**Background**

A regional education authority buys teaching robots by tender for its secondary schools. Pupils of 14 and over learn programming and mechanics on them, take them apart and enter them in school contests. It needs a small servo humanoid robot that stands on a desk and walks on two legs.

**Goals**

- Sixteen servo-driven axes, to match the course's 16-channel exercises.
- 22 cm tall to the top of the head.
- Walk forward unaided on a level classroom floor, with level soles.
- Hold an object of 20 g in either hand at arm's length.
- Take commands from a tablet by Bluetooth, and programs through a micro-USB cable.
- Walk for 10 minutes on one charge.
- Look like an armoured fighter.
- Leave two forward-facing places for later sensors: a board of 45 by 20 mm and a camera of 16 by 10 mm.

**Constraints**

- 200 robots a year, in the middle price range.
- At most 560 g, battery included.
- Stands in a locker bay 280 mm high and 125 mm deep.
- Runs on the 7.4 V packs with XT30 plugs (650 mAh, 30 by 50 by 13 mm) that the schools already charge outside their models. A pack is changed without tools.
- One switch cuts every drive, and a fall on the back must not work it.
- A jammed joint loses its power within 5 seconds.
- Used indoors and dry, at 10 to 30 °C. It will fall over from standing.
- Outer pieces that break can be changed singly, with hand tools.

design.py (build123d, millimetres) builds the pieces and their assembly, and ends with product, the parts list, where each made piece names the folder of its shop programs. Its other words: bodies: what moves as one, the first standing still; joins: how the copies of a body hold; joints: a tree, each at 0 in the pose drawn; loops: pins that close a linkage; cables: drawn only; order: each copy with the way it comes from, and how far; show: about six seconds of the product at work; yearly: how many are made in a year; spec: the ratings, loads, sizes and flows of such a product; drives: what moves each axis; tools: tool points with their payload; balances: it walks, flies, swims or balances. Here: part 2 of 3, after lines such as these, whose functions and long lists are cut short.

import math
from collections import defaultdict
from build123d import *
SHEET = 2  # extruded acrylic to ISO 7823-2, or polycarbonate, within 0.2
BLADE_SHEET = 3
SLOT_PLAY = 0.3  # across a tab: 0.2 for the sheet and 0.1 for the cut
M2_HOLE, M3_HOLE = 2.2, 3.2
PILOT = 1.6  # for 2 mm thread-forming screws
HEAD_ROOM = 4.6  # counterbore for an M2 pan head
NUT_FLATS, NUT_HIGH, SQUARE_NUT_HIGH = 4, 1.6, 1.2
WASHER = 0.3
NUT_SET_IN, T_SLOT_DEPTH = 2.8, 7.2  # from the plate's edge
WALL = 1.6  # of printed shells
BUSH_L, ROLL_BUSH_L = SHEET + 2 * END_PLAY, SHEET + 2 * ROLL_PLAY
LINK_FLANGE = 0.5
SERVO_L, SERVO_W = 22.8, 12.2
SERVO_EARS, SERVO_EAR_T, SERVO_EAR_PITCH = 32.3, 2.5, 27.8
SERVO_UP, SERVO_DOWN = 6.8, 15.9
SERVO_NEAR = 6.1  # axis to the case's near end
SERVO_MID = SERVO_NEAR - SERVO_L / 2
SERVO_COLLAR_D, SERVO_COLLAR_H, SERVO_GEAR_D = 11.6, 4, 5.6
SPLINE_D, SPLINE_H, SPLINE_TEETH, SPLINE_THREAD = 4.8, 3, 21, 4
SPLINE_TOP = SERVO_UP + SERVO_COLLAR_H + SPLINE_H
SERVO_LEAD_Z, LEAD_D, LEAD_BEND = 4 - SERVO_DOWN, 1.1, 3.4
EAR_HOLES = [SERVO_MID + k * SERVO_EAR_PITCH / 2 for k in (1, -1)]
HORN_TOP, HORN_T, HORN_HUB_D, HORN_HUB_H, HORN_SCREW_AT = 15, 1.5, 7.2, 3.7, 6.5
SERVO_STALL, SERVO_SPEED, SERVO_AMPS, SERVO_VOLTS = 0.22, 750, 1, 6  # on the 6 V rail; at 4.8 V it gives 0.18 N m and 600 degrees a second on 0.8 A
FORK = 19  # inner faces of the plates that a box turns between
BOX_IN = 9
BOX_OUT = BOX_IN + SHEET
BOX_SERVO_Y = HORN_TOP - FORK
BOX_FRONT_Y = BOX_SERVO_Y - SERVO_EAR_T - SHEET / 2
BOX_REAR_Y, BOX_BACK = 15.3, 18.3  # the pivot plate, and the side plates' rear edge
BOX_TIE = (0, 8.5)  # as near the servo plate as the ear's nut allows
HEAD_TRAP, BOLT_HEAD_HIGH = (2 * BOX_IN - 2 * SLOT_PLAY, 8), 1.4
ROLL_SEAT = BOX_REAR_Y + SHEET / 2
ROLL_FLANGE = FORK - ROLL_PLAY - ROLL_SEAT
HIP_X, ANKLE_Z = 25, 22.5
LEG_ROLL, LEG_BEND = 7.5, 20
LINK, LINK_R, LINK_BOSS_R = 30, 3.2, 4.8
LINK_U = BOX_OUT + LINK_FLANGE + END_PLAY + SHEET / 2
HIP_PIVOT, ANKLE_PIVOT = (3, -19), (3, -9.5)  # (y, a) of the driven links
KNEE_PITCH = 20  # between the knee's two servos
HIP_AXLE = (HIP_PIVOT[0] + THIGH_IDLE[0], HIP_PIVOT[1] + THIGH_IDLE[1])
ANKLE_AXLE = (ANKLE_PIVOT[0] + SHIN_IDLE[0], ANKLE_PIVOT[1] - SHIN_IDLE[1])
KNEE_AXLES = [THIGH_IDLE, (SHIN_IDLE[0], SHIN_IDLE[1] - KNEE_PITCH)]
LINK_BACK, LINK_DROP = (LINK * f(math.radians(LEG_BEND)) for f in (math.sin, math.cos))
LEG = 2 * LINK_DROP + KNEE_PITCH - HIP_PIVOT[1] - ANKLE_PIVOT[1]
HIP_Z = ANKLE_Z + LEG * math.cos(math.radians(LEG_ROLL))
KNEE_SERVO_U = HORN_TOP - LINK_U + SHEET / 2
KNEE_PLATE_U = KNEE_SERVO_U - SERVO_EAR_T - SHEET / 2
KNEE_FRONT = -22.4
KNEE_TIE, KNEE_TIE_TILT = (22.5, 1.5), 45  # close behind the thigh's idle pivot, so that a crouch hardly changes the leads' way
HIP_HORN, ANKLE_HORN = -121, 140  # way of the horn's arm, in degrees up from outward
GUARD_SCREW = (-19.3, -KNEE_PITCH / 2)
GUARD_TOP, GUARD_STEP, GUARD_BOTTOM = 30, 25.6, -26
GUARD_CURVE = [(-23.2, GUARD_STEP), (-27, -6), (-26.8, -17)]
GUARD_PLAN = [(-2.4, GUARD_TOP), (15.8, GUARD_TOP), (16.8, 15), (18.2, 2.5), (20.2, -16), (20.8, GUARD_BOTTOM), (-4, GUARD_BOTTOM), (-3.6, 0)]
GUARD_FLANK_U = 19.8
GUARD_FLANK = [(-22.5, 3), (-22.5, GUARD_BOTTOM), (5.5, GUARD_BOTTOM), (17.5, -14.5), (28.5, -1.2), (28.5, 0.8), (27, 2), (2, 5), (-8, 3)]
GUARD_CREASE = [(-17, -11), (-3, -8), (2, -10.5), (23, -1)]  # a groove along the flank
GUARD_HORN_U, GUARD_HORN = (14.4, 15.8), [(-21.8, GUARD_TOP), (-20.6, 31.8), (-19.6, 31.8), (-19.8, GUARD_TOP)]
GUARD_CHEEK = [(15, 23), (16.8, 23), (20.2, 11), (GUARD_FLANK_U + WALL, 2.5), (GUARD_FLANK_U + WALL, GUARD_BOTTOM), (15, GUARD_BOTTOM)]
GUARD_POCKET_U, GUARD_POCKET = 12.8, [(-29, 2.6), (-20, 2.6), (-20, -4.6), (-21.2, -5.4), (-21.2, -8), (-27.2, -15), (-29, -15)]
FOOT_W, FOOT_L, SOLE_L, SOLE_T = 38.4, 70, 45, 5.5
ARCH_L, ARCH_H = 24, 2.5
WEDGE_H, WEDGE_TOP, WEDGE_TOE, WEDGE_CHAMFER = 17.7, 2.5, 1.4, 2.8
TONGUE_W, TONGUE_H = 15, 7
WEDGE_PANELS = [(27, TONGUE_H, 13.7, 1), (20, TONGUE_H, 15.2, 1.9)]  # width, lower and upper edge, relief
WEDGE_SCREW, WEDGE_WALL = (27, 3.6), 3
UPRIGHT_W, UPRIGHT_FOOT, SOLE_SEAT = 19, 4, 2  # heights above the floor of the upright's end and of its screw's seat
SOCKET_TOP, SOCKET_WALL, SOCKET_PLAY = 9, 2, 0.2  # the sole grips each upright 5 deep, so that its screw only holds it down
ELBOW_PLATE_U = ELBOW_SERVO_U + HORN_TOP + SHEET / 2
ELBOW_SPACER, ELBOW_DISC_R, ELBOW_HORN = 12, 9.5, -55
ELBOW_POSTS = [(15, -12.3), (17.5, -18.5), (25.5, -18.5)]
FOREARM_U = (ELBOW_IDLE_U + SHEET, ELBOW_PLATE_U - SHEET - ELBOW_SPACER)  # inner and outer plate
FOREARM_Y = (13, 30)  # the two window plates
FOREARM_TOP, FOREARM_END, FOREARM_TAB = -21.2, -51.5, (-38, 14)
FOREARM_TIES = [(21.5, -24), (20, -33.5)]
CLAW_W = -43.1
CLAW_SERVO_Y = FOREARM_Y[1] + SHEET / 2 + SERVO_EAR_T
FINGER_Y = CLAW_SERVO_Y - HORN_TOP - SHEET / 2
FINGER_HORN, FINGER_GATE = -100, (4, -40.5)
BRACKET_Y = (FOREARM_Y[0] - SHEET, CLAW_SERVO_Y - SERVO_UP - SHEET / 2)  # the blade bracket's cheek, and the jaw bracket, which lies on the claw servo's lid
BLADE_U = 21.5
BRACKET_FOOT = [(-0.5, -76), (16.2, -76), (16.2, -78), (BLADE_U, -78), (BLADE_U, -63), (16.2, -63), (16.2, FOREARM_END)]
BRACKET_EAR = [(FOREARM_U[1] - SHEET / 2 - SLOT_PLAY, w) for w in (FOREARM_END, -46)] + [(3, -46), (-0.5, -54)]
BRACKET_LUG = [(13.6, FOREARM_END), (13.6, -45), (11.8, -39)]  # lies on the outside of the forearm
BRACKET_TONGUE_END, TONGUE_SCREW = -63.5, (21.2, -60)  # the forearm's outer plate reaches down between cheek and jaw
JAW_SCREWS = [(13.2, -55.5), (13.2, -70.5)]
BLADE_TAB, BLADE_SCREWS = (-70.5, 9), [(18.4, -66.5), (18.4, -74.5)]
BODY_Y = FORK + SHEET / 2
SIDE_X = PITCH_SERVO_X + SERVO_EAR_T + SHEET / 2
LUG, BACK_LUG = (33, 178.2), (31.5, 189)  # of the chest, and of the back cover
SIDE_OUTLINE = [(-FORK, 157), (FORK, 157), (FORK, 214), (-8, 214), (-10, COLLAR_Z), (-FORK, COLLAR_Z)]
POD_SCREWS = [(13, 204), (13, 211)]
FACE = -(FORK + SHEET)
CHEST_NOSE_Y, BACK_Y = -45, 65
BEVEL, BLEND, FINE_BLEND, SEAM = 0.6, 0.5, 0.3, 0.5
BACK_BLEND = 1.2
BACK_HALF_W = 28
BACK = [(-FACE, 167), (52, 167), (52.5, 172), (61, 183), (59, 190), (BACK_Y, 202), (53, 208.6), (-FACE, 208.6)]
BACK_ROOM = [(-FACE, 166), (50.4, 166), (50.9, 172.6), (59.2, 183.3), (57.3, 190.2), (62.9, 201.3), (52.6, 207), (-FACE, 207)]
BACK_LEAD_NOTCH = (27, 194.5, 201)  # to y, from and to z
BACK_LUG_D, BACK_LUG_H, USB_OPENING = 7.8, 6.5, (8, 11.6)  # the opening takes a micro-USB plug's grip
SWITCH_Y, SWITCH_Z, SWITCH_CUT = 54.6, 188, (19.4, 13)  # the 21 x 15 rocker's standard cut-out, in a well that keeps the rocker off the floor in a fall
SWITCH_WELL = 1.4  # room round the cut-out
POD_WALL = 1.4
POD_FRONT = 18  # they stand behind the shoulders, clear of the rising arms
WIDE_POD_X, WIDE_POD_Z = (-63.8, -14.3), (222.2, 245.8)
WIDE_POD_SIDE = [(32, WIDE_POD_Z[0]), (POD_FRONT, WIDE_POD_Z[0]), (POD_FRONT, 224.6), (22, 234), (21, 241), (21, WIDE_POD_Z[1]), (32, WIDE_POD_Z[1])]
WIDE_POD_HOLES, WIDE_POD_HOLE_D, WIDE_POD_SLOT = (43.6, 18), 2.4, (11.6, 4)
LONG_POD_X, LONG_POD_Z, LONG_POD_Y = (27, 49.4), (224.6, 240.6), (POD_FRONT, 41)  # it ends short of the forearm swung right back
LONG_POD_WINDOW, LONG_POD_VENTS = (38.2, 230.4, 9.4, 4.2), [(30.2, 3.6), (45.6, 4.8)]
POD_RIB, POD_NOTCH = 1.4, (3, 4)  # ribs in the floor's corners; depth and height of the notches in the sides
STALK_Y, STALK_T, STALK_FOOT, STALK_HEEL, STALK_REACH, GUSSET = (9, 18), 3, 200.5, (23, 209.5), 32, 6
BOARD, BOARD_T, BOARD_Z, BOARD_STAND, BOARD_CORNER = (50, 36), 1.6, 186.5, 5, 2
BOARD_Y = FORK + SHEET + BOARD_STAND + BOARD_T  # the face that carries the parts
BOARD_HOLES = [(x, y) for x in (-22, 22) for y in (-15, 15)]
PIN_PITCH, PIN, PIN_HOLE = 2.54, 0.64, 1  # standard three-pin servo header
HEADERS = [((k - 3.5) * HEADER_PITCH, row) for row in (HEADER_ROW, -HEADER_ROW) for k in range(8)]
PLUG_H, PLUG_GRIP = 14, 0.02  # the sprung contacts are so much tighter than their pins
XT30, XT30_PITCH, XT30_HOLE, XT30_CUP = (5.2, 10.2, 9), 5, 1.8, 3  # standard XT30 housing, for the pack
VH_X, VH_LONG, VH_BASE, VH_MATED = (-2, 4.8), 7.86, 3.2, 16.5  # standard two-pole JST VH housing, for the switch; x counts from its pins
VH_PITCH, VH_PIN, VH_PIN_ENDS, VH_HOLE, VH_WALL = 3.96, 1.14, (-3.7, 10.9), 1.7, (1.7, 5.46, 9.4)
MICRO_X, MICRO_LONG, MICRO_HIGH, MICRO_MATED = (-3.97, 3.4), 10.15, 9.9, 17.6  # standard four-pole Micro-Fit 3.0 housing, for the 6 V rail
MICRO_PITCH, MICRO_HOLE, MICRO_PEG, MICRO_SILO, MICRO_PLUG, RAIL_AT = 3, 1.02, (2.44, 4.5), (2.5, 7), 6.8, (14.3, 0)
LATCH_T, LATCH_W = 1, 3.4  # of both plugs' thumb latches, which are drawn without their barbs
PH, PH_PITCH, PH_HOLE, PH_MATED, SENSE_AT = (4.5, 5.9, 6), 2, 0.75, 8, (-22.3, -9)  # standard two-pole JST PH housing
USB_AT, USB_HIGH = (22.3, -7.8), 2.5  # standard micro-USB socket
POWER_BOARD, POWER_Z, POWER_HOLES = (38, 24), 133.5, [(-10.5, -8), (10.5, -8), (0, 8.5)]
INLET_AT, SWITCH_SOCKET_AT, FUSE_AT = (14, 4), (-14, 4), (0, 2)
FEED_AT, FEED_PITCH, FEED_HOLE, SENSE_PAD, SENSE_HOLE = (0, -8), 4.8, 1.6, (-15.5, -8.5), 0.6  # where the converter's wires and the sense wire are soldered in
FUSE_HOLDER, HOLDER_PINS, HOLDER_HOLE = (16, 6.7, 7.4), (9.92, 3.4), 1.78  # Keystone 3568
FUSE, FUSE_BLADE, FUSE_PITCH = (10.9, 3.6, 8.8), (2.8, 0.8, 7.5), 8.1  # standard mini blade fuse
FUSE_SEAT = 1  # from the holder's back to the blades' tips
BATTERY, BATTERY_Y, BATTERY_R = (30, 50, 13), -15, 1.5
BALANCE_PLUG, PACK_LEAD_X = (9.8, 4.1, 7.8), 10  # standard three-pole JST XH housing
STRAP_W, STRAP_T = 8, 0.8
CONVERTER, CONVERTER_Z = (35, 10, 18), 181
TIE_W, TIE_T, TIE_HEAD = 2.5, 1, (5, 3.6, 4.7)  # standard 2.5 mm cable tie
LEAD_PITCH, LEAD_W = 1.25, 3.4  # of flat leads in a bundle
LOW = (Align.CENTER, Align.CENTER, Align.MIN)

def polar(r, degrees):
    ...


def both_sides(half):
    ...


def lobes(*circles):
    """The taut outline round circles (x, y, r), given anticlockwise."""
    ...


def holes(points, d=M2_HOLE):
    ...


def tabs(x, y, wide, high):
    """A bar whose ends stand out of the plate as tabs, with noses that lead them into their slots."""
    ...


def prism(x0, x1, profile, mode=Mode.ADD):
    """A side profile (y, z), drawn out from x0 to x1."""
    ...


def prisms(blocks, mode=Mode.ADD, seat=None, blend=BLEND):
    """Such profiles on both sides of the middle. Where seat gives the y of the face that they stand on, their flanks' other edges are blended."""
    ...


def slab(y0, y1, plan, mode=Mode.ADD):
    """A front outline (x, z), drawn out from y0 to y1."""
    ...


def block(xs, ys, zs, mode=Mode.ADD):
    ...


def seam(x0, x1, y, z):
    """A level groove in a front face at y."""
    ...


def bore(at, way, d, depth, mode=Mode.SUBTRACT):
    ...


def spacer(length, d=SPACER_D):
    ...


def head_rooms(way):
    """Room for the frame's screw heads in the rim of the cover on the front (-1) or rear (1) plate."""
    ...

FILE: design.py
def make_back_cover():
    notch_y, *notch_z = BACK_LEAD_NOTCH
    span = lambda middle, size: (middle - size / 2, middle + size / 2)
    around = lambda more: (span(0, SWITCH_CUT[0] + 2 * more), span(SWITCH_Z, SWITCH_CUT[1] + 2 * more))
    with BuildPart() as cover:
        prisms([(0, BACK_HALF_W, BACK)], seat=-FACE, blend=BACK_BLEND)
        prisms([(0, BACK_HALF_W - WALL, BACK_ROOM)], Mode.SUBTRACT)
        xs, zs = around(SWITCH_WELL + WALL)  # the well, whose floor is the switch's panel
        block(xs, (SWITCH_Y - WALL, BACK_Y), zs)
        prisms([(0, BACK_HALF_W, [(BACK_Y, BACK[0][1]), *BACK[1:6]])], Mode.SUBTRACT)
        xs, zs = around(SWITCH_WELL)
        block(xs, (SWITCH_Y, BACK_Y), zs, Mode.SUBTRACT)
        xs, zs = around(0)
        block(xs, (SWITCH_Y - WALL, BACK_Y), zs, Mode.SUBTRACT)
        block((-BACK_HALF_W, BACK_HALF_W), (-FACE, notch_y), notch_z, Mode.SUBTRACT)
        block((-BACK_HALF_W, -USB_AT[0]), span(BOARD_Y + USB_HIGH / 2, USB_OPENING[0]), span(BOARD_Z + USB_AT[1], USB_OPENING[1]), Mode.SUBTRACT)
        for s in (-1, 1):  # each lug has a socket that goes over a standoff on the rear plate
            at = (s * BACK_LUG[0], -FACE, BACK_LUG[1])
            block((s * (BACK_HALF_W - WALL), at[0]), (-FACE, BACK_LUG_H - FACE), span(at[2], BACK_LUG_D))
            bore(at, (0, 1, 0), BACK_LUG_D, BACK_LUG_H, Mode.ADD)
            with BuildSketch(Plane(at, (1, 0, 0), (0, 1, 0))):
                RegularPolygon((NUT_FLATS + 0.4) / 2, 6, major_radius=False, rotation=30)
            extrude(amount=BOARD_STAND, mode=Mode.SUBTRACT)
            bore(at, (0, 1, 0), M2_HOLE + 0.2, BACK_LUG_H)
        head_rooms(1)
    return cover.part


def leg_guard():
    step, _, last = GUARD_CURVE
    lug_y, lug_w = GUARD_SCREW
    lug_u = (KNEE_PLATE_U + SHEET / 2, BOX_IN - SLOT_PLAY)
    with BuildPart() as guard:
        with BuildSketch(Plane.YZ.offset(-6)):  # the curved shield
            with BuildLine():
                ThreePointArc(*GUARD_CURVE)
                Line(last, (-27.2, last[1] - 0.4))
                ThreePointArc((-27.2, last[1] - 0.4), (-26.6, -21.8), (-24.4, GUARD_BOTTOM))
                Polyline((-24.4, GUARD_BOTTOM), (KNEE_FRONT, GUARD_BOTTOM), (KNEE_FRONT, 10), (-19.8, GUARD_TOP), (-21.8, GUARD_TOP), (step[0] - 0.9, step[1] + 0.5), (step[0] - 0.9, step[1]), step)
            make_face()
        extrude(amount=30)
        slab(-30, -15, GUARD_PLAN, Mode.INTERSECT)
        fillet(guard.edges().filter_by(GeomType.LINE, reverse=True), FINE_BLEND)
        seam(GUARD_PLAN[-2][0], GUARD_FLANK_U, step[0], step[1] - SEAM / 2)
        slab(KNEE_FRONT - 0.3, -11, GUARD_CHEEK)
        slab(-17.4, -10, [(12, 21), (15.2, 21), (GUARD_FLANK_U - 1, 10), (GUARD_FLANK_U, 6.8), (GUARD_FLANK_U, -27), (12, -27)], Mode.SUBTRACT)  # room for the servos
        block((GUARD_POCKET_U - WALL, GUARD_FLANK_U), (KNEE_FRONT - 0.3, -17.4), (-16, 4.2))
        prism(GUARD_FLANK_U, GUARD_FLANK_U + WALL, GUARD_FLANK)
        prism(GUARD_POCKET_U, 24, GUARD_POCKET, Mode.SUBTRACT)
        prism(*GUARD_HORN_U, GUARD_HORN)
        prism(GUARD_FLANK_U + WALL - 0.5, 24, GUARD_CREASE + [(y, w - 1.2) for y, w in reversed(GUARD_CREASE)], Mode.SUBTRACT)
        block(lug_u, (KNEE_FRONT - 0.3, lug_y + 3), (lug_w - 3.4, lug_w + 3.4))
        bore((lug_u[0], lug_y, lug_w), (1, 0, 0), PILOT, 7)
    return guard.part


def make_left_leg_guard():
    return leg_guard()


def make_right_leg_guard():
    with BuildPart() as guard:
        add(leg_guard())
        mirror(about=Plane.YZ, mode=Mode.REPLACE)
    return guard.part


def blade_bracket():
    """A cheek in front of the finger, and a web that is screwed to the forearm's tongue and to the jaw bracket. The blade is screwed onto the web."""
    front, cheek, back = BRACKET_Y[0] - SHEET / 2, BRACKET_Y[0] + SHEET / 2, BRACKET_Y[1] - SHEET / 2
    plate, lug_top = FOREARM_U[1] + SHEET / 2, BRACKET_LUG[-1][1]
    with BuildPart() as bracket:
        slab(cheek, back, [(plate, FOREARM_END), *BRACKET_LUG, (plate, lug_top)])
        prism(plate, BLADE_U, [(cheek, FOREARM_END), (back, lug_top + SHEET), (cheek, lug_top + SHEET)], Mode.SUBTRACT)
        slab(cheek, back, [(plate, BRACKET_FOOT[0][1]), *BRACKET_FOOT[1:], (plate, FOREARM_END)])
        with BuildSketch(Plane.XZ.offset(-cheek)):
            Polygon(*BRACKET_FOOT, *BRACKET_EAR, align=None)
            tabs(BLADE_U, BLADE_TAB[0], 2 * BLADE_SHEET, BLADE_TAB[1])
        extrude(amount=SHEET)
        chamfer(bracket.faces().sort_by(Axis.Y)[0].edges().filter_by_position(Axis.X, -1, 2), BEVEL)  # the gripping edge
        bore((plate, *TONGUE_SCREW), (1, 0, 0), PILOT, BRACKET_FOOT[1][0] - plate)
        for u, w in JAW_SCREWS:
            bore((u, back, w), (0, -1, 0), PILOT, 7)
        for y, w in BLADE_SCREWS:
            bore((BLADE_U, y, w), (-1, 0, 0), PILOT, 6)
    return bracket.part


def make_left_blade_bracket():
    return blade_bracket()


def make_right_blade_bracket():
    with BuildPart() as bracket:
        add(blade_bracket())
        mirror(about=Plane.YZ, mode=Mode.REPLACE)
    return bracket.part


def wedge_slope(z, proud=0.0):
    """Where a foot wedge's sloping face lies at that height."""
    run = FOOT_L / 2 - SOLE_L / 2 - WEDGE_TOP
    return FOOT_L / 2 - run * (z - WEDGE_TOE) / (WEDGE_H - WEDGE_TOE) + proud, z


def make_foot_wedge():
    """Toe and heel."""
    half, back = FOOT_W / 2, SOLE_L / 2
    with BuildPart() as wedge:
        prism(-half, half, [(back, 0), (FOOT_L / 2, 0), wedge_slope(WEDGE_TOE), wedge_slope(WEDGE_H), (back, WEDGE_H)])
        slab(back, FOOT_L, both_sides([(half, 0), (half, WEDGE_H - WEDGE_CHAMFER), (half - WEDGE_CHAMFER, WEDGE_H)]), Mode.INTERSECT)
        fillet([edge for edge in wedge.edges() if edge.center().Y > back + WEDGE_TOP - 0.01 and edge.center().Z > WEDGE_TOE + 1], BLEND)
        for wide, low, high, proud in WEDGE_PANELS:
            prism(-wide / 2, wide / 2, [wedge_slope(low, -1), wedge_slope(low, proud), wedge_slope(high, proud), wedge_slope(high, -1)])
        block((-TONGUE_W / 2, TONGUE_W / 2), (back, FOOT_L), (0, TONGUE_H), Mode.SUBTRACT)
        bore((-half, *WEDGE_SCREW), (1, 0, 0), M2_HOLE + 0.2, FOOT_W)
        for s in (-1, 1):
            bore((s * (TONGUE_W / 2 + WEDGE_WALL), *WEDGE_SCREW), (s, 0, 0), HEAD_ROOM, half)
    return wedge.part


def make_sole():
    half, tongue = FOOT_W / 2, (TONGUE_W - SLOT_PLAY) / 2
    cheek, nut = UPRIGHT_W / 2 + SOCKET_WALL, (NUT_FLATS + SLOT_PLAY) / 2
    with BuildPart() as sole:
        Box(FOOT_W, SOLE_L, SOLE_T, align=LOW)
        prism(-half, half, both_sides([(ARCH_L / 2, 0), (ARCH_L / 2 - ARCH_H, ARCH_H)]), Mode.SUBTRACT)
        for s in (-1, 1):
            nose = [(SOLE_L / 2, 0), (FOOT_L / 2 - 1.5, 0), wedge_slope(WEDGE_TOE, -1.5), wedge_slope(TONGUE_H - SLOT_PLAY, -1.5), (SOLE_L / 2, TONGUE_H - SLOT_PLAY)]
            prism(-tongue, tongue, [(s * y, z) for y, z in nose])
            bore((-tongue, s * WEDGE_SCREW[0], WEDGE_SCREW[1]), (1, 0, 0), PILOT, TONGUE_W)
            block((-cheek, cheek), (s * (FORK - SOCKET_WALL), s * SOLE_L / 2), (SOLE_T, SOCKET_TOP))
            with Locations((0, s * BODY_Y, UPRIGHT_FOOT)):
                Box(UPRIGHT_W + SOCKET_PLAY, SHEET + SLOT_PLAY, SOCKET_TOP, align=LOW, mode=Mode.SUBTRACT)
            block((-nut, nut), (s * (BODY_Y - nut), s * SOLE_L / 2), (SOLE_T, SOCKET_TOP), Mode.SUBTRACT)  # room for the T-slot's nut
            bore((0, s * BODY_Y, 0), (0, 0, 1), M2_HOLE + 0.2, SOLE_T)
            bore((0, s * BODY_Y, 0), (0, 0, 1), HEAD_ROOM, SOLE_SEAT)
    return sole.part


def stalk(s, floor):
    """Stands on the torso's side plate and laps down its outside."""
    inner, outer, top = SIDE_X - SHEET / 2, SIDE_X + SHEET / 2, SIDE_OUTLINE[2][1]
    front, back = STALK_Y
    head = [STALK_HEEL, (STALK_REACH, floor), (STALK_REACH, floor + POD_WALL), (POD_FRONT, floor + POD_WALL), (front, top + 1)]
    prism(*sorted((s * outer, s * (outer + SHEET))), [(front, STALK_FOOT), (back, STALK_FOOT), (back, STALK_HEEL[1])] + head)
    prism(*sorted((s * (inner + 0.5), s * outer)), [(front, top), (FORK + SLOT_PLAY, top), (FORK + SLOT_PLAY, STALK_HEEL[1])] + head)
    knee = outer + SHEET
    slab(POD_FRONT, POD_FRONT + STALK_T, [(s * x, z) for x, z in ((knee, floor - GUSSET), (knee + GUSSET, floor), (knee + GUSSET, floor + POD_WALL), (knee, floor + POD_WALL))])
    bore((s * (knee + 1.4), POD_FRONT, floor - 1.9), (0, 1, 0), 2, STALK_T)
    for y, z in POD_SCREWS:
        bore((s * outer, y, z), (s, 0, 0), M2_HOLE + 0.2, SHEET)


def make_wide_pod():
    (x0, x1), (z0, z1), back = WIDE_POD_X, WIDE_POD_Z, WIDE_POD_SIDE[0][0]
    x, z = (x0 + x1) / 2, (z0 + z1) / 2
    with BuildPart() as pod:
        prism(x0, x1, WIDE_POD_SIDE)
        chamfer(pod.edges().filter_by(Axis.Y), 0.8)
        block((x0 + POD_WALL, x1 - POD_WALL), (POD_FRONT, back - POD_WALL), (z0 + POD_WALL, z1 - POD_WALL), Mode.SUBTRACT)
        block((x - WIDE_POD_SLOT[0] / 2, x + WIDE_POD_SLOT[0] / 2), (back - 7, back), (z1 - WIDE_POD_SLOT[1], z1), Mode.SUBTRACT)
        block((x0 + 11, x1 - 11), (POD_FRONT, POD_FRONT + 4.5), (z1 - POD_WALL, z1), Mode.SUBTRACT)
        block((x0 + 13, x0 + 22), (POD_FRONT, POD_FRONT + 3), (z0, z0 + POD_WALL), Mode.SUBTRACT)
        block(WIDE_POD_X, (POD_FRONT, WIDE_POD_SIDE[3][0] + POD_NOTCH[0]), (z - POD_NOTCH[1] / 2, z + POD_NOTCH[1] / 2), Mode.SUBTRACT)
        for dx, dz in [(i * WIDE_POD_HOLES[0] / 2, k * WIDE_POD_HOLES[1] / 2) for i in (-1, 1) for k in (-1, 1)]:
            bore((x + dx, back, z + dz), (0, -1, 0), WIDE_POD_HOLE_D, POD_WALL)
        stalk(-1, z0)
    return pod.part


def make_long_pod():
    (x0, x1), (y0, y1), (z0, z1) = LONG_POD_X, LONG_POD_Y, LONG_POD_Z
    x, z, wide, high = LONG_POD_WINDOW
    with BuildPart() as pod:
        block(LONG_POD_X, LONG_POD_Y, LONG_POD_Z)
        chamfer(pod.edges().filter_by(Axis.Y), 0.8)
        block((x0 + POD_WALL, x1 - POD_WALL), (y0, y1 - POD_WALL), (z0 + POD_WALL, z1 - POD_WALL), Mode.SUBTRACT)
        block((x - wide / 2, x + wide / 2), (y0, y1), (z - high / 2, z + high / 2), Mode.SUBTRACT)
        block((x - wide / 2, x + wide / 2), (y0, y0 + 4), (z1 - POD_WALL, z1), Mode.SUBTRACT)
        block(LONG_POD_X, (y0, y0 + POD_NOTCH[0]), ((z0 + z1 - POD_NOTCH[1]) / 2, (z0 + z1 + POD_NOTCH[1]) / 2), Mode.SUBTRACT)
        for wall, way in ((x0 + POD_WALL, 1), (x1 - POD_WALL, -1)):
            block((wall, wall + way * POD_RIB), LONG_POD_Y, (z0 + POD_WALL, z0 + POD_WALL + POD_RIB))
        for at, vent in LONG_POD_VENTS:
            block((at - vent / 2, at + vent / 2), (y0 + 3, y1 - 3), (z1 - POD_WALL, z1), Mode.SUBTRACT)
        stalk(1, z0)
    return pod.part


# ---- Circuit boards

def poles(at, pitch):
    """The two poles of a connector that stands along y, minus first."""
    return [(at[0], at[1] + k * pitch / 2) for k in (-1, 1)]


def rail_poles(at=(0, 0)):
    """The Micro-Fit's four poles, the two for minus first."""
    return [pole for k in (-1, 1) for pole in poles((at[0] + k * MICRO_PITCH / 2, at[1]), MICRO_PITCH)]


def rail_pegs(at=(0, 0)):
    return poles((at[0] + MICRO_PEG[0], at[1]), 2 * MICRO_PEG[1])


def make_controller():
    with BuildPart() as board:
        with BuildSketch():
            RectangleRounded(*BOARD, BOARD_CORNER)
            holes(BOARD_HOLES)
            holes([(x, y + k * PIN_PITCH) for x, y in HEADERS for k in (-1, 0, 1)], PIN_HOLE)
            holes(rail_poles(RAIL_AT) + rail_pegs(RAIL_AT), MICRO_HOLE)
            holes(poles(SENSE_AT, PH_PITCH), PH_HOLE)
        extrude(amount=BOARD_T)
    return board.part


def make_power_board():
    with BuildPart() as board:
        with BuildSketch():
            RectangleRounded(*POWER_BOARD, BOARD_CORNER)
            holes(POWER_HOLES)
            holes(poles(INLET_AT, XT30_PITCH), XT30_HOLE)
            holes(poles(SWITCH_SOCKET_AT, VH_PITCH), VH_HOLE)
            with Locations(FUSE_AT), GridLocations(*HOLDER_PINS, 2, 2):
                Circle(HOLDER_HOLE / 2, mode=Mode.SUBTRACT)
            with Locations(FEED_AT), GridLocations(FEED_PITCH, 0, 2, 1):
                Circle(FEED_HOLE / 2, mode=Mode.SUBTRACT)
            holes([SENSE_PAD], SENSE_HOLE)
        extrude(amount=BOARD_T)
    return board.part


# ---- Bought parts

def make_screw(length, d=2, forming=False):
    """Cross-recessed pan head."""
    r, rim, top = (0.95 * d, 0.45 * d, 0.83 * d) if forming else (d, 0.35 * d, 0.8 * d) if d < 3 else (2.8, 1.1, 2.4)
    tip = [(0.1 * d, -length), (d / 2, 0.8 * d - length)] if forming else [(0.38 * d, -length), (d / 2, 0.12 * d - length)]
    with BuildPart() as screw:
        with BuildSketch(Plane.XZ):
            with BuildLine():
                Polyline((0.6 * r, top), (0, top), (0, -length), *tip, (d / 2, 0), (r, 0), (r, rim))
                RadiusArc((r, rim), (0.6 * r, top), -0.7 * r)
            make_face()
        revolve(axis=Axis.Z)
        with Locations((0, 0, top)):
            for angle in (0, 90):
                Box(d, 0.22 * d, d, rotation=(0, 0, angle), mode=Mode.SUBTRACT)
    return screw.part


def make_hexagon_bolt(length, d=2):
    with BuildPart() as bolt:
        with BuildSketch():
            RegularPolygon(NUT_FLATS / 2, 6, major_radius=False)
        extrude(amount=BOLT_HEAD_HIGH)
        bore((0, 0, 0), (0, 0, -1), d, length, Mode.ADD)
        chamfer(bolt.edges().sort_by(Axis.Z)[0], 0.12 * d)
    return bolt.part


def make_nut(d=2, flats=NUT_FLATS, high=NUT_HIGH, nylon=0.0):
    with BuildPart() as nut:
        with BuildSketch():
            RegularPolygon(flats / 2, 6, major_radius=False)
        extrude(amount=high)
        if nylon:
            with Locations((0, 0, high)):
                Cone(0.475 * flats, 0.4 * flats, nylon, align=LOW)
        Hole(d / 2)
    return nut.part


def make_square_nut():
    """For T-slots and servo ears, where no socket fits: the slot or the case stops it turning."""
    with BuildPart() as nut:
        Box(NUT_FLATS, NUT_FLATS, SQUARE_NUT_HIGH, align=LOW)
        Hole(1)
    return nut.part


def make_standoff():
    return make_nut(high=BOARD_STAND)


def make_shoulder_standoff():
    return make_nut(high=2 * BOX_IN)


def make_washer():
    return spacer(WASHER, 5)


def make_servo_case():
    with BuildPart() as case:
        with Locations((SERVO_MID, 0, -SERVO_DOWN)):
            Box(SERVO_L, SERVO_W, SERVO_UP + SERVO_DOWN, align=LOW)
        fillet(case.edges().filter_by(Axis.Z), 0.6)
        for z in (SERVO_UP - 2, 5.6 - SERVO_DOWN):  # seams between lid, middle and floor
            with BuildSketch(Plane.XY.offset(z)):
                with Locations((SERVO_MID, 0)):
                    Rectangle(SERVO_L + 1, SERVO_W + 1)
                    Rectangle(SERVO_L - 0.5, SERVO_W - 0.5, mode=Mode.SUBTRACT)
            extrude(amount=0.25, mode=Mode.SUBTRACT)
        with BuildSketch():
            with Locations((SERVO_MID, 0)):
                RectangleRounded(SERVO_EARS, SERVO_W, 1)
            holes([(a, 0) for a in EAR_HOLES], 2.1)
        extrude(amount=SERVO_EAR_T)
        with Locations((0, 0, SERVO_UP)):
            Cylinder(SERVO_COLLAR_D / 2, SERVO_COLLAR_H, align=LOW)
            with Locations((-SERVO_COLLAR_D / 2 - 0.8, 0)):
                Cylinder(SERVO_GEAR_D / 2, SERVO_COLLAR_H, align=LOW)
        with Locations((0, 0, SERVO_UP + SERVO_COLLAR_H)):
            Hole(SPLINE_D / 2 + 0.05, 2)
        with Locations((SERVO_NEAR, 0, SERVO_LEAD_Z)):
            Box(3, 3 * LEAD_D + 0.6, LEAD_D + 0.6, mode=Mode.SUBTRACT)
    return case.part


def make_servo_output():
    with BuildPart() as output:
        with Locations((0, 0, SPLINE_TOP - SPLINE_H - 2)):
            Cylinder(SPLINE_D / 2, SPLINE_H + 2, align=LOW)
        with Locations((0, 0, SPLINE_TOP - SPLINE_H + 0.4)):
            with PolarLocations(SPLINE_D / 2, SPLINE_TEETH):
                Box(0.5, 0.3, SPLINE_H, align=LOW, mode=Mode.SUBTRACT)
        with Locations((0, 0, SPLINE_TOP)):
            Hole(1, SPLINE_THREAD)
    return output.part


def make_servo_horn():  # the horn that comes with the servo, drawn with its arm already clipped behind the drive screw
    with BuildPart() as horn:
        with BuildSketch(Plane.XY.offset(HORN_TOP - HORN_T)):
            lobes((0, 0, HORN_HUB_D / 2 - 0.3), (HORN_SCREW_AT, 0, 2.2))
            holes([(HORN_SCREW_AT, 0)], PILOT)
        extrude(amount=HORN_T)
        with Locations((0, 0, HORN_TOP - HORN_HUB_H)):
            Cylinder(HORN_HUB_D / 2, HORN_HUB_H, align=LOW)
            Cylinder(SPLINE_D / 2, SPLINE_TOP - HORN_TOP + HORN_HUB_H, align=LOW, mode=Mode.SUBTRACT)
            with PolarLocations(SPLINE_D / 2, SPLINE_TEETH):  # the teeth that carry the torque
                Box(0.4, 0.24, SPLINE_H - 0.3, align=LOW)
        bore((0, 0, HORN_TOP), (0, 0, -1), M2_HOLE, HORN_HUB_H)
    return horn.part


def make_servo_header():
    with BuildPart() as header:
        Box(PIN_PITCH, 3 * PIN_PITCH, PIN_PITCH, align=LOW)
        with Locations(*[(0, k * PIN_PITCH, -3) for k in (-1, 0, 1)]):
            Box(PIN, PIN, 9 + PIN_PITCH, align=LOW)
    return header.part


def make_servo_plug():
    with BuildPart() as plug:
        Box(PIN_PITCH, 3 * PIN_PITCH + 0.2, PLUG_H, align=LOW)
        chamfer(plug.edges().filter_by(Axis.Z).group_by(Axis.X)[0], 0.6)
        with Locations(*[(0, k * PIN_PITCH, 0) for k in (-1, 0, 1)]):
            Box(PIN - PLUG_GRIP, PIN - PLUG_GRIP, 7, align=LOW, mode=Mode.SUBTRACT)
    return plug.part


def xt30(socket):
    """The male socket stands on its solder tails; the pack's female plug opens downward, and has its wires in sleeved cups on top."""
    wide, long, high = XT30
    with BuildPart() as half:
        Box(wide, long, high if socket else high - XT30_CUP, align=LOW)
        chamfer(half.edges().filter_by(Axis.Z).group_by(Axis.Y)[0], 1.4)  # the key
        with Locations(*poles((0, 0), XT30_PITCH)):
            if socket:
                Cylinder(XT30_HOLE / 2 - 0.1, 6)
                with Locations((0, 0, high)):
                    Cylinder(1, 10)
            else:
                Cylinder(1.5, high, align=LOW)
                Cylinder(1 - PLUG_GRIP / 2, 11, mode=Mode.SUBTRACT)
    return half.part


def make_battery_socket():
    return xt30(socket=True)


def make_power_plug():
    return xt30(socket=False)


def latch(body, clear, high):
    """A plug's thumb latch: a bridge from its body at x = body, and an arm that reaches down past the socket's catch at x = clear."""
    outer, ys = clear + math.copysign(LATCH_T, clear), (-LATCH_W / 2, LATCH_W / 2)
    block((body, outer), ys, (high - 4, high - 4 + LATCH_T))
    block((clear, outer), ys, (high - 10, high))


def make_board_socket():
    side, deep = MICRO_SILO
    with BuildPart() as socket:
        block(MICRO_X, (-MICRO_LONG / 2, MICRO_LONG / 2), (0, MICRO_HIGH))
        prism(MICRO_X[1], MICRO_X[1] + 1.4, both_sides([(0.7, MICRO_HIGH - 1.4), (0.7, MICRO_HIGH)]))  # the catch
        with Locations(*[(*at, MICRO_HIGH - deep) for at in rail_poles()]):
            Box(side, side, deep, align=LOW, mode=Mode.SUBTRACT)
        with Locations(*[(*at, -3) for at in rail_poles() + rail_pegs()]):
            Box(PIN, PIN, 3, align=LOW)
    return socket.part


def make_board_plug():
    side, deep = MICRO_SILO
    with BuildPart() as plug:
        with Locations((0, 0, MICRO_HIGH)):
            Box(MICRO_PLUG, MICRO_PLUG, MICRO_MATED - MICRO_HIGH, align=LOW)
        with Locations(*[(*at, MICRO_HIGH - deep + 0.5) for at in rail_poles()]):
            Box(side + PLUG_GRIP, side + PLUG_GRIP, deep, align=LOW)
        latch(MICRO_PLUG / 2, MICRO_X[1] + 1.6, MICRO_MATED)
    return plug.part


def make_switch_socket():
    thick, long, high = VH_WALL
    tail, tip = VH_PIN_ENDS
    with BuildPart() as socket:
        block(VH_X, (-VH_LONG / 2, VH_LONG / 2), (0, VH_BASE))
        block((VH_X[0] - thick, VH_X[0]), (-long / 2, long / 2), (0, high))  # the wall that keys the plug and takes its latch
        with Locations(*[(*at, tail) for at in poles((0, 0), VH_PITCH)]):
            Box(VH_PIN, VH_PIN, tip - tail, align=LOW)
    return socket.part


def make_switch_plug():
    front = VH_X[0] + SLOT_PLAY
    with BuildPart() as plug:
        block((front, VH_X[1]), (-VH_LONG / 2, VH_LONG / 2), (VH_BASE, VH_MATED))
        with Locations(*poles((0, 0), VH_PITCH)):
            Box(VH_PIN - PLUG_GRIP, VH_PIN - PLUG_GRIP, VH_PIN_ENDS[1] + 1, align=LOW, mode=Mode.SUBTRACT)
        latch(front, VH_X[0] - VH_WALL[0] - SLOT_PLAY, VH_MATED)
    return plug.part

def make_sense_socket():
    wide, long, high = PH
    with BuildPart() as socket:
        Box(*PH, align=LOW)
        with Locations((0, 0, 1)):
            Box(wide - 1, long - 1, high, align=LOW, mode=Mode.SUBTRACT)
        with Locations(*[(*at, -3) for at in poles((0, 0), PH_PITCH)]):
            Box(0.5, 0.5, 3, align=LOW)
    return socket.part


def make_sense_plug():
    wide, long, high = PH
    with BuildPart() as plug:
        with Locations((0, 0, high)):
            Box(wide, long, PH_MATED - high, align=LOW)
        with Locations((0, 0, 1.5)):
            Box(wide - 1 + PLUG_GRIP, long - 1 + PLUG_GRIP, high - 1.5, align=LOW)
    return plug.part


def make_balance_plug():
    with BuildPart() as plug:
        Box(*BALANCE_PLUG, align=LOW)
        with GridLocations(2.5, 0, 3, 1):
            Box(1, 1, 5, align=LOW, mode=Mode.SUBTRACT)
    return plug.part


def wrapped(size, radius):
    with BuildPart() as unit:
        Box(*size)
        fillet(unit.edges().filter_by(Axis.Y), radius)
    return unit.part


def make_battery():
    return wrapped(BATTERY, BATTERY_R)


def make_converter():
    return wrapped(CONVERTER, 1.5)


def make_fuse_holder():
    with BuildPart() as holder:
        Box(*FUSE_HOLDER, align=LOW)
        fillet(holder.edges().filter_by(Axis.Z), 0.8)
        with GridLocations(*HOLDER_PINS, 2, 2):  # solder pins
            Box(0.4, 1.4, 5.6)
        with Locations(*[(k * FUSE_PITCH / 2, 0, FUSE_SEAT) for k in (-1, 1)]):
            Box(FUSE_BLADE[0], FUSE_BLADE[1] - PLUG_GRIP, FUSE_BLADE[2], align=LOW, mode=Mode.SUBTRACT)
    return holder.part


def make_fuse():
    with BuildPart() as fuse:
        with Locations((0, 0, FUSE_BLADE[2])):
            Box(*FUSE, align=LOW)
        with Locations(*[(k * FUSE_PITCH / 2, 0, 0) for k in (-1, 1)]):
            Box(*FUSE_BLADE, align=LOW)
    return fuse.part


def cable_tie(leads):
    """Closed through a plate round so many flat leads that stand side by side, its tail cut flush."""
    wide, deep = leads * LEAD_PITCH, SHEET + LEAD_W
    with BuildPart() as tie:
        with BuildSketch():
            RectangleRounded(wide + 2 * TIE_T, deep + 2 * TIE_T, TIE_T)
            Rectangle(wide, deep, mode=Mode.SUBTRACT)
        extrude(amount=TIE_W / 2, both=True)
        with Locations((0, (deep + TIE_HEAD[1]) / 2, 0)):
            Box(*TIE_HEAD)
            with Locations((0, TIE_T, 0)):
                Box(2 * TIE_T, TIE_HEAD[1], TIE_W + 0.6, mode=Mode.SUBTRACT)
            Box(TIE_T, TIE_HEAD[1], TIE_W)
    return tie.part


def make_leg_lead_tie():
    return cable_tie(4)


def make_arm_lead_tie():
    return cable_tie(3)


def make_knee_lead_tie():
    return cable_tie(3)


def make_battery_strap():
    """Lengthwise, so that it closes over the pack's end; opened and pulled, it draws the pack out."""
    long, high = BATTERY[1], BATTERY[2] + SHEET
    with BuildPart() as strap:
        with BuildSketch(Plane.YZ):
            RectangleRounded(long + 2 * STRAP_T, high + 2 * STRAP_T, STRAP_T)
            Rectangle(long, high, mode=Mode.SUBTRACT)
        extrude(amount=STRAP_W / 2, both=True)
    return strap.part


ROCKER, ROCKER_BODY, ROCKER_TABS, ROCKER_TAB, ROCKER_TILT = (21, 15, 2), (18.9, 12.7, 12.5), (0, 7), (0.8, 4.8, 7.5), 10


def make_switch_housing():
    long, wide, deep = ROCKER_BODY
    with BuildPart() as housing:
        Box(*ROCKER, align=LOW)
        fillet(housing.edges().filter_by(Axis.Z), 1)
        with Locations((0, 0, -deep)):
            Box(*ROCKER_BODY, align=LOW)
        with BuildSketch(Plane.XZ):  # snap wedges
            Polygon((long / 2 - 0.05, -0.8), (long / 2 + 0.7, -2.9), (long / 2 - 0.05, -8), align=None)
            mirror(about=Plane.YZ)
        extrude(amount=2.9, both=True)
        with Locations((0, 0, -4.6)):
            Box(long - 2, wide - 1.4, deep, align=LOW, mode=Mode.SUBTRACT)
        bore((0, 0.25 - wide / 2, ROCKER[2] / 2), (0, 1, 0), 1.3, wide - 0.5)
        with Locations(*[(x, 0, -deep - ROCKER_TAB[2]) for x in ROCKER_TABS]):
            Box(*ROCKER_TAB, align=LOW)
    return housing.part


def make_switch_rocker():
    r, top = ROCKER_BODY[0] / 2 - 1.15, 1.3
    rise = top + r * math.tan(math.radians(ROCKER_TILT))
    with BuildPart() as rocker:
        with BuildSketch(Plane.XZ):
            Circle(r)
            Polygon((0, top), (-r, rise), (-r, -2), (r, -2), (r, rise), align=None, mode=Mode.INTERSECT)
        extrude(amount=ROCKER_BODY[1] / 2 - 0.85, both=True)
        Cylinder(0.6, ROCKER_BODY[1] - 0.6, rotation=(90, 0, 0))
    return rocker.part


# ---- Putting it together: each copy gets its place, its body and its step in the order of assembly

PLACES, BODIES = defaultdict(list), defaultdict(list, torso=[])
ORDER, JOINS, JOINTS, LOOPS, DRIVES, TOOLS, CABLES = [], [], [], [], [], [], []
OUT, IN, REAR, FORE, UP, DOWN = (Vector(v) for v in ((1, 0, 0), (-1, 0, 0), (0, 1, 0), (0, -1, 0), (0, 0, 1), (0, 0, -1)))
SIDES = {"right": -1, "left": 1}
SCREWS = {f"Screw M2x{n}": n for n in (4, 6, 8, 10, 18, 25, 28, 30, 32)} | {f"Horn screw M2x{n}": n for n in (6, 8)}
FORMING_SCREWS = {f"Forming screw 2x{n}": n for n in (5, 7, 8)}


def listed(vector):
    return [round(v, 4) for v in vector]


class Frame:
    """A link's own axes, and the body that it belongs to. Side -1 mirrors them for the robot's right."""

    def __init__(self, body, side=1, at=Location()):
        self.body, self.side, self.at, self.plane = body, side, at, Plane(at)

    def then(self, move=Location(), body=None):
        return Frame(body or self.body, self.side, self.at * move)

    def way(self, v):
        u, y, w = v
        d = self.plane.x_dir * u + self.plane.y_dir * y + self.plane.z_dir * w
        return Vector(self.side * d.X, d.Y, d.Z)

    def point(self, at):
        o = self.plane.origin
        return Vector(self.side * o.X, o.Y, o.Z) + self.way(at)

    def part(self, piece, at=(0, 0, 0), z=UP, x=None):
        """A copy with its own z and x along these ways."""
        x = (REAR if abs(z.X) > 0.9 else OUT) if x is None else x
        PLACES[piece].append(Location(Plane(self.point(at), self.way(x), self.way(z))))
        BODIES[self.body].append(name := f"{piece}-{len(PLACES[piece])}")
        return name

    def plate(self, piece, at, x, y, thick=SHEET):
        """A flat piece about its middle plane; turned over, it serves the other side too."""
        z = x.cross(y) * self.side
        return self.part(piece, Vector(at) - z * thick / 2, z, x)


class Build:
    """Steps of assembly: of the whole robot, or of a group that is built aside."""

    def __init__(self, name=None):
        self.name, self.steps = name, []

    def put(self, copies, way=None, travel=14, beyond=()):
        """It comes from that way; beyond are the moves that it makes before, round corners."""
        copies = [copies] if isinstance(copies, str) else copies
        move = {} if not self.steps else {"path": [listed(v) for v in (way * travel, *beyond)]} if beyond else {"from": listed(way), "travel": travel}
        self.steps.append({"put": copies} | move)
        return copies[0]

    def take(self, group, way=None, travel=40):
        ORDER.append({"group": group.name, "steps": group.steps})
        self.put("@" + group.name, way, travel)

    def screw(self, frame, piece, seats, head):
        """Screws whose heads bear at these seats and face that way."""
        self.put([frame.part(piece, at, head) for at in seats], frame.way(head), (SCREWS | FORMING_SCREWS)[piece] + 1)

    def nut(self, frame, seats, face, piece="Nut M2", x=None, travel=6):
        self.put([frame.part(piece, at, face, x) for at in seats], frame.way(face), travel)

    def bolt(self, frame, length, seats, head, grip):
        self.screw(frame, f"Screw M2x{length}", seats, head)
        self.nut(frame, [Vector(at) - head * grip for at in seats], -head, travel=length - grip + 0.5)

    def servo(self, frame, driven, at, shaft, near, arm):
        """A servo comes into its window from behind, is bolted by its ears, and gets its horn. The output belongs to the body of driven."""
        turning = frame.then(body=driven.body)
        pair = [frame.part("Servo", at, shaft, near), turning.part("Servo output", at, shaft, arm)]
        self.put(pair, frame.way(-shaft), 16)
        grip = SERVO_EAR_T + SHEET
        ears = [Vector(at) + near * a for a in EAR_HOLES]
        self.screw(frame, "Screw M2x6", [ear + shaft * grip for ear in ears], shaft)
        self.nut(frame, ears, -shaft, "Square nut M2", near, 2)
        self.put(turning.part("Servo horn", at, shaft, arm), frame.way(shaft), 5)
        return pair

    def horn_screws(self, frame, at, shaft, arm, cap=True):
        """Fastens the plate that lies on a horn; at is the middle of the horn's face. The middle screw holds it on, and the outer one drives it in shear; both fill their reamed holes."""
        seat = Vector(at) + shaft * SHEET * (2 if cap else 1)
        if cap:
            self.put(frame.plate("Horn cap", seat - shaft * SHEET / 2, arm, shaft.cross(arm)), frame.way(shaft), 5)
        self.screw(frame, "Horn screw M2x8" if cap else "Horn screw M2x6", [seat], shaft)
        self.screw(frame, "Forming screw 2x7" if cap else "Forming screw 2x5", [seat + arm * HORN_SCREW_AT], shaft)

    def bush(self, frame, seats, out, piece="Link bush", travel=9):
        self.put([frame.part(piece, at, out) for at in seats], frame.way(out), travel)

    def lock(self, frame, at, out, length=LINK_FLANGE + BUSH_L):
        """Washer and lock nut on a bush that stands at at. Each pivot's screw stands 4 or more beyond the washer: two pitches past a nut of 2.8, the highest sold."""
        end = Vector(at) + out * length
        self.nut(frame, [end], out, "Washer M2")
        self.nut(frame, [end + out * WASHER], out, "Lock nut M2")


def hinge(name, on, moves, at, axis, span, pose=0, servo=None, **more):
    """at and axis are in the frame on; span is the whole range, and pose where the joint stands in it."""
    JOINTS.append({"name": name, "type": "hinge", "on": on.body, "moves": moves.body, "at": listed(on.point(at)), "axis": listed(on.way(axis) * on.side), "range": [v - pose for v in span]} | more)
    if servo:
        DRIVES.append({"joint": name, "by": servo, "rated": SERVO_STALL / 3, "peak": SERVO_STALL, "speed": SERVO_SPEED, "brake": False})


def across(degrees):
    """A way in the front plane, up from outward."""
    u, w = polar(1, degrees)
    return Vector(u, 0, w)


def along(degrees):
    """A way in the side plane, up from rearward."""
    return Vector(0, *polar(1, degrees))


def servo_wall(name, box, driven, near, arm):
    """A roll box's servo plate with its servo."""
    build = Build(f"{name} servo")
    build.put(box.plate("Servo plate", (0, BOX_FRONT_Y, 0), near, OUT))
    return build, build.servo(box, driven, (0, BOX_SERVO_Y, 0), FORE, near, arm)


def pivot_wall(name, box, near):
    """A roll box's pivot plate, with the idle pivot that stands opposite the servo's output."""
    build = Build(f"{name} pivot")
    plate = build.put(box.plate("Pivot plate", (0, BOX_REAR_Y, 0), near, OUT))
    bolt = build.put(box.part("Hexagon bolt M2x12", (0, BOX_REAR_Y - SHEET / 2, 0), FORE), box.way(FORE), 13)
    trap = build.put(box.plate("Head trap", (0, BOX_REAR_Y - SHEET, 0), OUT, near), box.way(FORE), 4)
    JOINS.extend([[trap, plate, "glue"], [bolt, trap, "glue"]])  # trap and head are set in one drop of epoxy
    build.bush(box, [(0, ROLL_SEAT, 0)], REAR, "Roll bush", 11)
    return build


def roll_lock(build, box):
    build.lock(box, (0, ROLL_SEAT, 0), REAR, ROLL_FLANGE + ROLL_BUSH_L)


def idle_link(name, knee, at, way, out, box, axle):
    """A link from an axle of the knee to one of the hip or ankle box, with its joints."""
    link = knee.then(body=name)
    hinge(name, knee, link, at + out * LINK_U, IN if way.Z > 0 else OUT, (0, 60), LEG_BEND)
    LOOPS.append({"between": [name, box.body], "at": listed(box.point(axle + out * LINK_U)), "axis": listed(box.way(OUT))})
    return link.plate("Idle link", at + out * LINK_U, way, OUT.cross(way))


def standing_axles(name, knee, at, way, box, axle):
    """Starts a hip or ankle: the inner idle link with both its axles standing in it. Bushes, spacers and plates are all threaded onto these."""
    build, ends = Build(box.body), ((knee, at), (box, axle))
    build.put(idle_link(name, knee, at, way, IN, box, axle))
    for frame, end in ends:
        build.screw(frame, "Screw M2x32", [end + IN * (BOX_OUT + LINK_FLANGE + BUSH_L)], IN)
    build.put([frame.part("Link bush", end + IN * BOX_OUT, IN) for frame, end in ends], knee.way(OUT), 33)
    build.put(knee.part("Inner knee spacer", at + IN * BOX_OUT, OUT), knee.way(OUT), 30)
    return build


def close_leg_box(build, box, driven, near, arm, side_plate, axle, pivot=None):
    """Stands both cross plates in the inner side, and closes the box by the outer side, whose ties bring their spacers with them."""
    front, servo = servo_wall(box.body, box, driven, near, arm)
    build.take(front, box.way(OUT), 30)
    build.take(pivot_wall(box.body, box, near), box.way(OUT), 30)
    build.put(box.part("Box spacer", axle + OUT * BOX_IN, IN), box.way(OUT), 28)
    tie, outer = REAR * BOX_TIE[0] + near * BOX_TIE[1], Build(f"{box.body} outer side")
    outer.put(box.plate(side_plate, OUT * (BOX_IN + SHEET / 2), REAR, near))
    for screw, at in [("Screw M2x25", tie)] + ([("Screw M2x30", pivot)] if pivot else []):
        outer.screw(box, screw, [at + OUT * BOX_OUT], OUT)
        outer.put(box.part("Box spacer", at + OUT * BOX_IN, IN), box.way(IN), 29)
    build.take(outer, box.way(OUT), 32)
    build.nut(box, [tie + IN * BOX_OUT], IN, travel=3.5)
    return servo


def build_foot(name, foot):
    build = Build(name)
    floor = foot.then(Pos(0, 0, -ANKLE_Z))
    build.put(floor.part("Sole"))
    for end in (FORE, REAR):
        build.put(floor.part("Foot wedge", x=OUT * end.Y * foot.side), foot.way(end))
    for out in (OUT, IN):
        build.screw(floor, "Forming screw 2x8", [out * (TONGUE_W / 2 + WEDGE_WALL) + end * WEDGE_SCREW[0] + UP * WEDGE_SCREW[1] for end in (FORE, REAR)], out)
    return build, floor


def build_leg(name, torso):
    hip = torso.then(Pos(HIP_X, 0, HIP_Z) * Rot(0, -LEG_ROLL, 0), f"{name} hip")
    knee = hip.then(Pos(0, HIP_PIVOT[0] - LINK_BACK, HIP_PIVOT[1] - LINK_DROP), f"{name} knee")
    ankle = hip.then(Pos(0, 0, -LEG), f"{name} ankle")
    foot = ankle.then(Rot(0, LEG_ROLL, 0), f"{name} foot")
    thigh, shin = knee.then(body=f"{name} thigh"), knee.then(Pos(0, 0, -KNEE_PITCH), f"{name} shin")
    rising, falling = along(90 - LEG_BEND), along(LEG_BEND - 90)
    hip_pivot, hip_axle = Vector(0, *HIP_PIVOT), Vector(0, *HIP_AXLE)
    ankle_pivot, ankle_axle = (Vector(0, y, -a) for y, a in (ANKLE_PIVOT, ANKLE_AXLE))
    knee_axles = [Vector(0, *axle) for axle in KNEE_AXLES]

    def driven_link(build, link, way, box, pivot):
        build.bush(box, [pivot + IN * BOX_OUT], IN)
        build.put(link.plate("Driven link", IN * LINK_U, way, OUT.cross(way)), link.way(IN), 10)
        build.lock(box, pivot + IN * BOX_OUT, IN)

    segments = {"thigh": (knee_axles[0], rising, hip, hip_axle), "shin": (knee_axles[1], falling, ankle, ankle_axle)}
    hip_box, ankle_box = (standing_axles(f"{name} {word} inner link", knee, *segment) for word, segment in segments.items())

    hip_box.put(hip.plate("Hip side", IN * (BOX_IN + SHEET / 2), REAR, UP), hip.way(OUT), 30)
    hip_servo = close_leg_box(hip_box, hip, torso, UP, across(HIP_HORN - LEG_ROLL), "Hip side", hip_axle, hip_pivot)
    driven_link(hip_box, thigh, rising, hip, hip_pivot)

    inner = Build(f"{name} ankle inner side")
    inner.put(ankle.plate("Ankle side", IN * (BOX_IN + SHEET / 2), REAR, DOWN))
    inner.screw(ankle, "Screw M2x10", [ankle_pivot + IN * BOX_IN], OUT)
    driven_link(inner, shin, falling, ankle, ankle_pivot)
    ankle_box.take(inner, ankle.way(OUT), 38)
    ankle_servo = close_leg_box(ankle_box, ankle, foot, DOWN, across(ANKLE_HORN - LEG_ROLL), "Ankle side", ankle_axle)

    leg = Build(f"{name} leg")
    plate = leg.put(knee.plate("Knee plate", OUT * KNEE_PLATE_U, REAR, UP))
    thigh_servo = leg.servo(knee, thigh, (KNEE_SERVO_U, 0, 0), IN, REAR, rising)
    shin_servo = leg.servo(knee, shin, (KNEE_SERVO_U, 0, -KNEE_PITCH), IN, REAR, -falling)
    for group in (hip_box, ankle_box):
        leg.take(group, knee.way(IN))
    # The knee's leads are turned inboard and tied before the outer plate closes over them.
    tie = knee.part("Knee lead tie", (KNEE_PLATE_U + LEAD_W / 2, *KNEE_TIE), along(KNEE_TIE_TILT), along(KNEE_TIE_TILT + 90 * knee.side))
    leg.steps.append({"put": [tie], "in_place": "tied"})
    JOINS.append([tie, plate, "tie"])
    leg.put([knee.part("Outer knee spacer", at + OUT * BOX_IN, IN) for at in knee_axles], knee.way(OUT), 20)
    leg.put(knee.plate("Outer knee plate", OUT * (BOX_IN + SHEET / 2), REAR, UP), knee.way(OUT))
    for word, (at, way, box, axle) in segments.items():
        ends = ((knee, at), (box, axle))
        leg.put([frame.part("Link bush", end + OUT * BOX_OUT, OUT) for frame, end in ends], knee.way(OUT), 9)
        leg.put(idle_link(f"{name} {word} outer link", knee, at, way, OUT, box, axle), knee.way(OUT), 8)
        for frame, end in ends:
            leg.lock(frame, end + OUT * BOX_OUT, OUT)
    for link, arm in ((thigh, rising), (shin, -falling)):
        leg.horn_screws(link, IN * (LINK_U - SHEET / 2), IN, arm)
    leg.put(knee.part(f"{name.title()} leg guard", x=OUT * knee.side), knee.way(FORE), 55)
    leg.screw(knee, "Forming screw 2x8", [(KNEE_PLATE_U - SHEET / 2, *GUARD_SCREW)], IN)

    leg.put(foot.plate("Front upright", FORE * BODY_Y, OUT, UP), foot.way(FORE))
    leg.horn_screws(foot, FORE * FORK, FORE, across(ANKLE_HORN))
    leg.put(foot.plate("Rear upright", REAR * BODY_Y, OUT, UP), foot.way(REAR))
    roll_lock(leg, ankle)
    shoe, floor = build_foot(f"{name} foot", foot)
    for end in (FORE, REAR):
        leg.put(floor.part("Square nut M2", end * BODY_Y + UP * (UPRIGHT_FOOT + NUT_SET_IN), UP, REAR), foot.way(end), 6)
    leg.take(shoe, foot.way(DOWN), 25)
    leg.screw(floor, "Screw M2x8", [end * BODY_Y + UP * SOLE_SEAT for end in (FORE, REAR)], DOWN)

    hinge(f"{name} hip roll", torso, hip, (HIP_X, 0, HIP_Z), FORE, (-10, 45), LEG_ROLL, hip_servo, after={f"{name} shoulder roll": 70})  # the hanging arm is lifted first
    hinge(f"{name} hip pivot", hip, thigh, hip_pivot + IN * LINK_U, IN, (0, 60), LEG_BEND)
    hinge(f"{name} thigh", thigh, knee, IN * LINK_U, OUT, (0, 60), LEG_BEND, thigh_servo)
    hinge(f"{name} shin", knee, shin, (-LINK_U, 0, -KNEE_PITCH), OUT, (0, 60), LEG_BEND, shin_servo)
    hinge(f"{name} ankle pivot", shin, ankle, falling * LINK + IN * LINK_U, IN, (0, 60), LEG_BEND)
    hinge(f"{name} ankle roll", ankle, foot, (0, 0, 0), REAR, (-20, 45), LEG_ROLL, ankle_servo)
    return leg, hip, knee, ankle


def build_forearm(name, fore, finger, claw):
    """All but its inner side and the blade."""
    outer_u = FOREARM_U[1]
    rear, build = Build(f"{name} claw"), Build(f"{name} forearm")
    rear.put(fore.plate("Forearm rear", REAR * FOREARM_Y[1], OUT, UP))
    servo = rear.servo(fore, finger, (0, CLAW_SERVO_Y, CLAW_W), FORE, DOWN, across(FINGER_HORN - claw))
    jaw = rear.put(fore.plate("Jaw bracket", REAR * BRACKET_Y[1], OUT, UP), fore.way(DOWN), 25)
    rear.put(finger.plate("Finger", REAR * FINGER_Y, OUT, UP), fore.way(FORE))
    rear.horn_screws(finger, REAR * (FINGER_Y + SHEET / 2), FORE, across(FINGER_HORN), cap=False)
    build.put(fore.plate("Forearm outer", OUT * outer_u, REAR, UP))
    build.put([fore.part("Elbow spacer", (ELBOW_PLATE_U - SHEET / 2, *at), IN) for at in ELBOW_POSTS], fore.way(OUT))
    build.put(fore.plate("Elbow plate", OUT * ELBOW_PLATE_U, REAR, UP), fore.way(OUT))
    build.bolt(fore, 18, [(ELBOW_PLATE_U + SHEET / 2, *at) for at in ELBOW_POSTS], OUT, ELBOW_SPACER + 2 * SHEET)
    build.take(rear, fore.way(IN), 30)
    build.put(fore.plate("Forearm front", REAR * FOREARM_Y[0], OUT, UP), fore.way(IN), 25)
    build.put([fore.part("Forearm spacer", (outer_u - SHEET / 2, *at), IN) for at in FOREARM_TIES], fore.way(IN), 25)
    build.put(fore.part(f"{name.title()} blade bracket", x=OUT * fore.side), fore.way(DOWN), 45)
    build.screw(fore, "Forming screw 2x8", [(u, BRACKET_Y[1] + SHEET / 2, w) for u, w in JAW_SCREWS], REAR)
    build.screw(fore, "Forming screw 2x7", [(outer_u - SHEET / 2, *TONGUE_SCREW)], IN)
    TOOLS.append({"on": jaw, "at": listed(fore.point((0, FINGER_Y, -74))), "payload_kg": 0.02})
    return build, servo
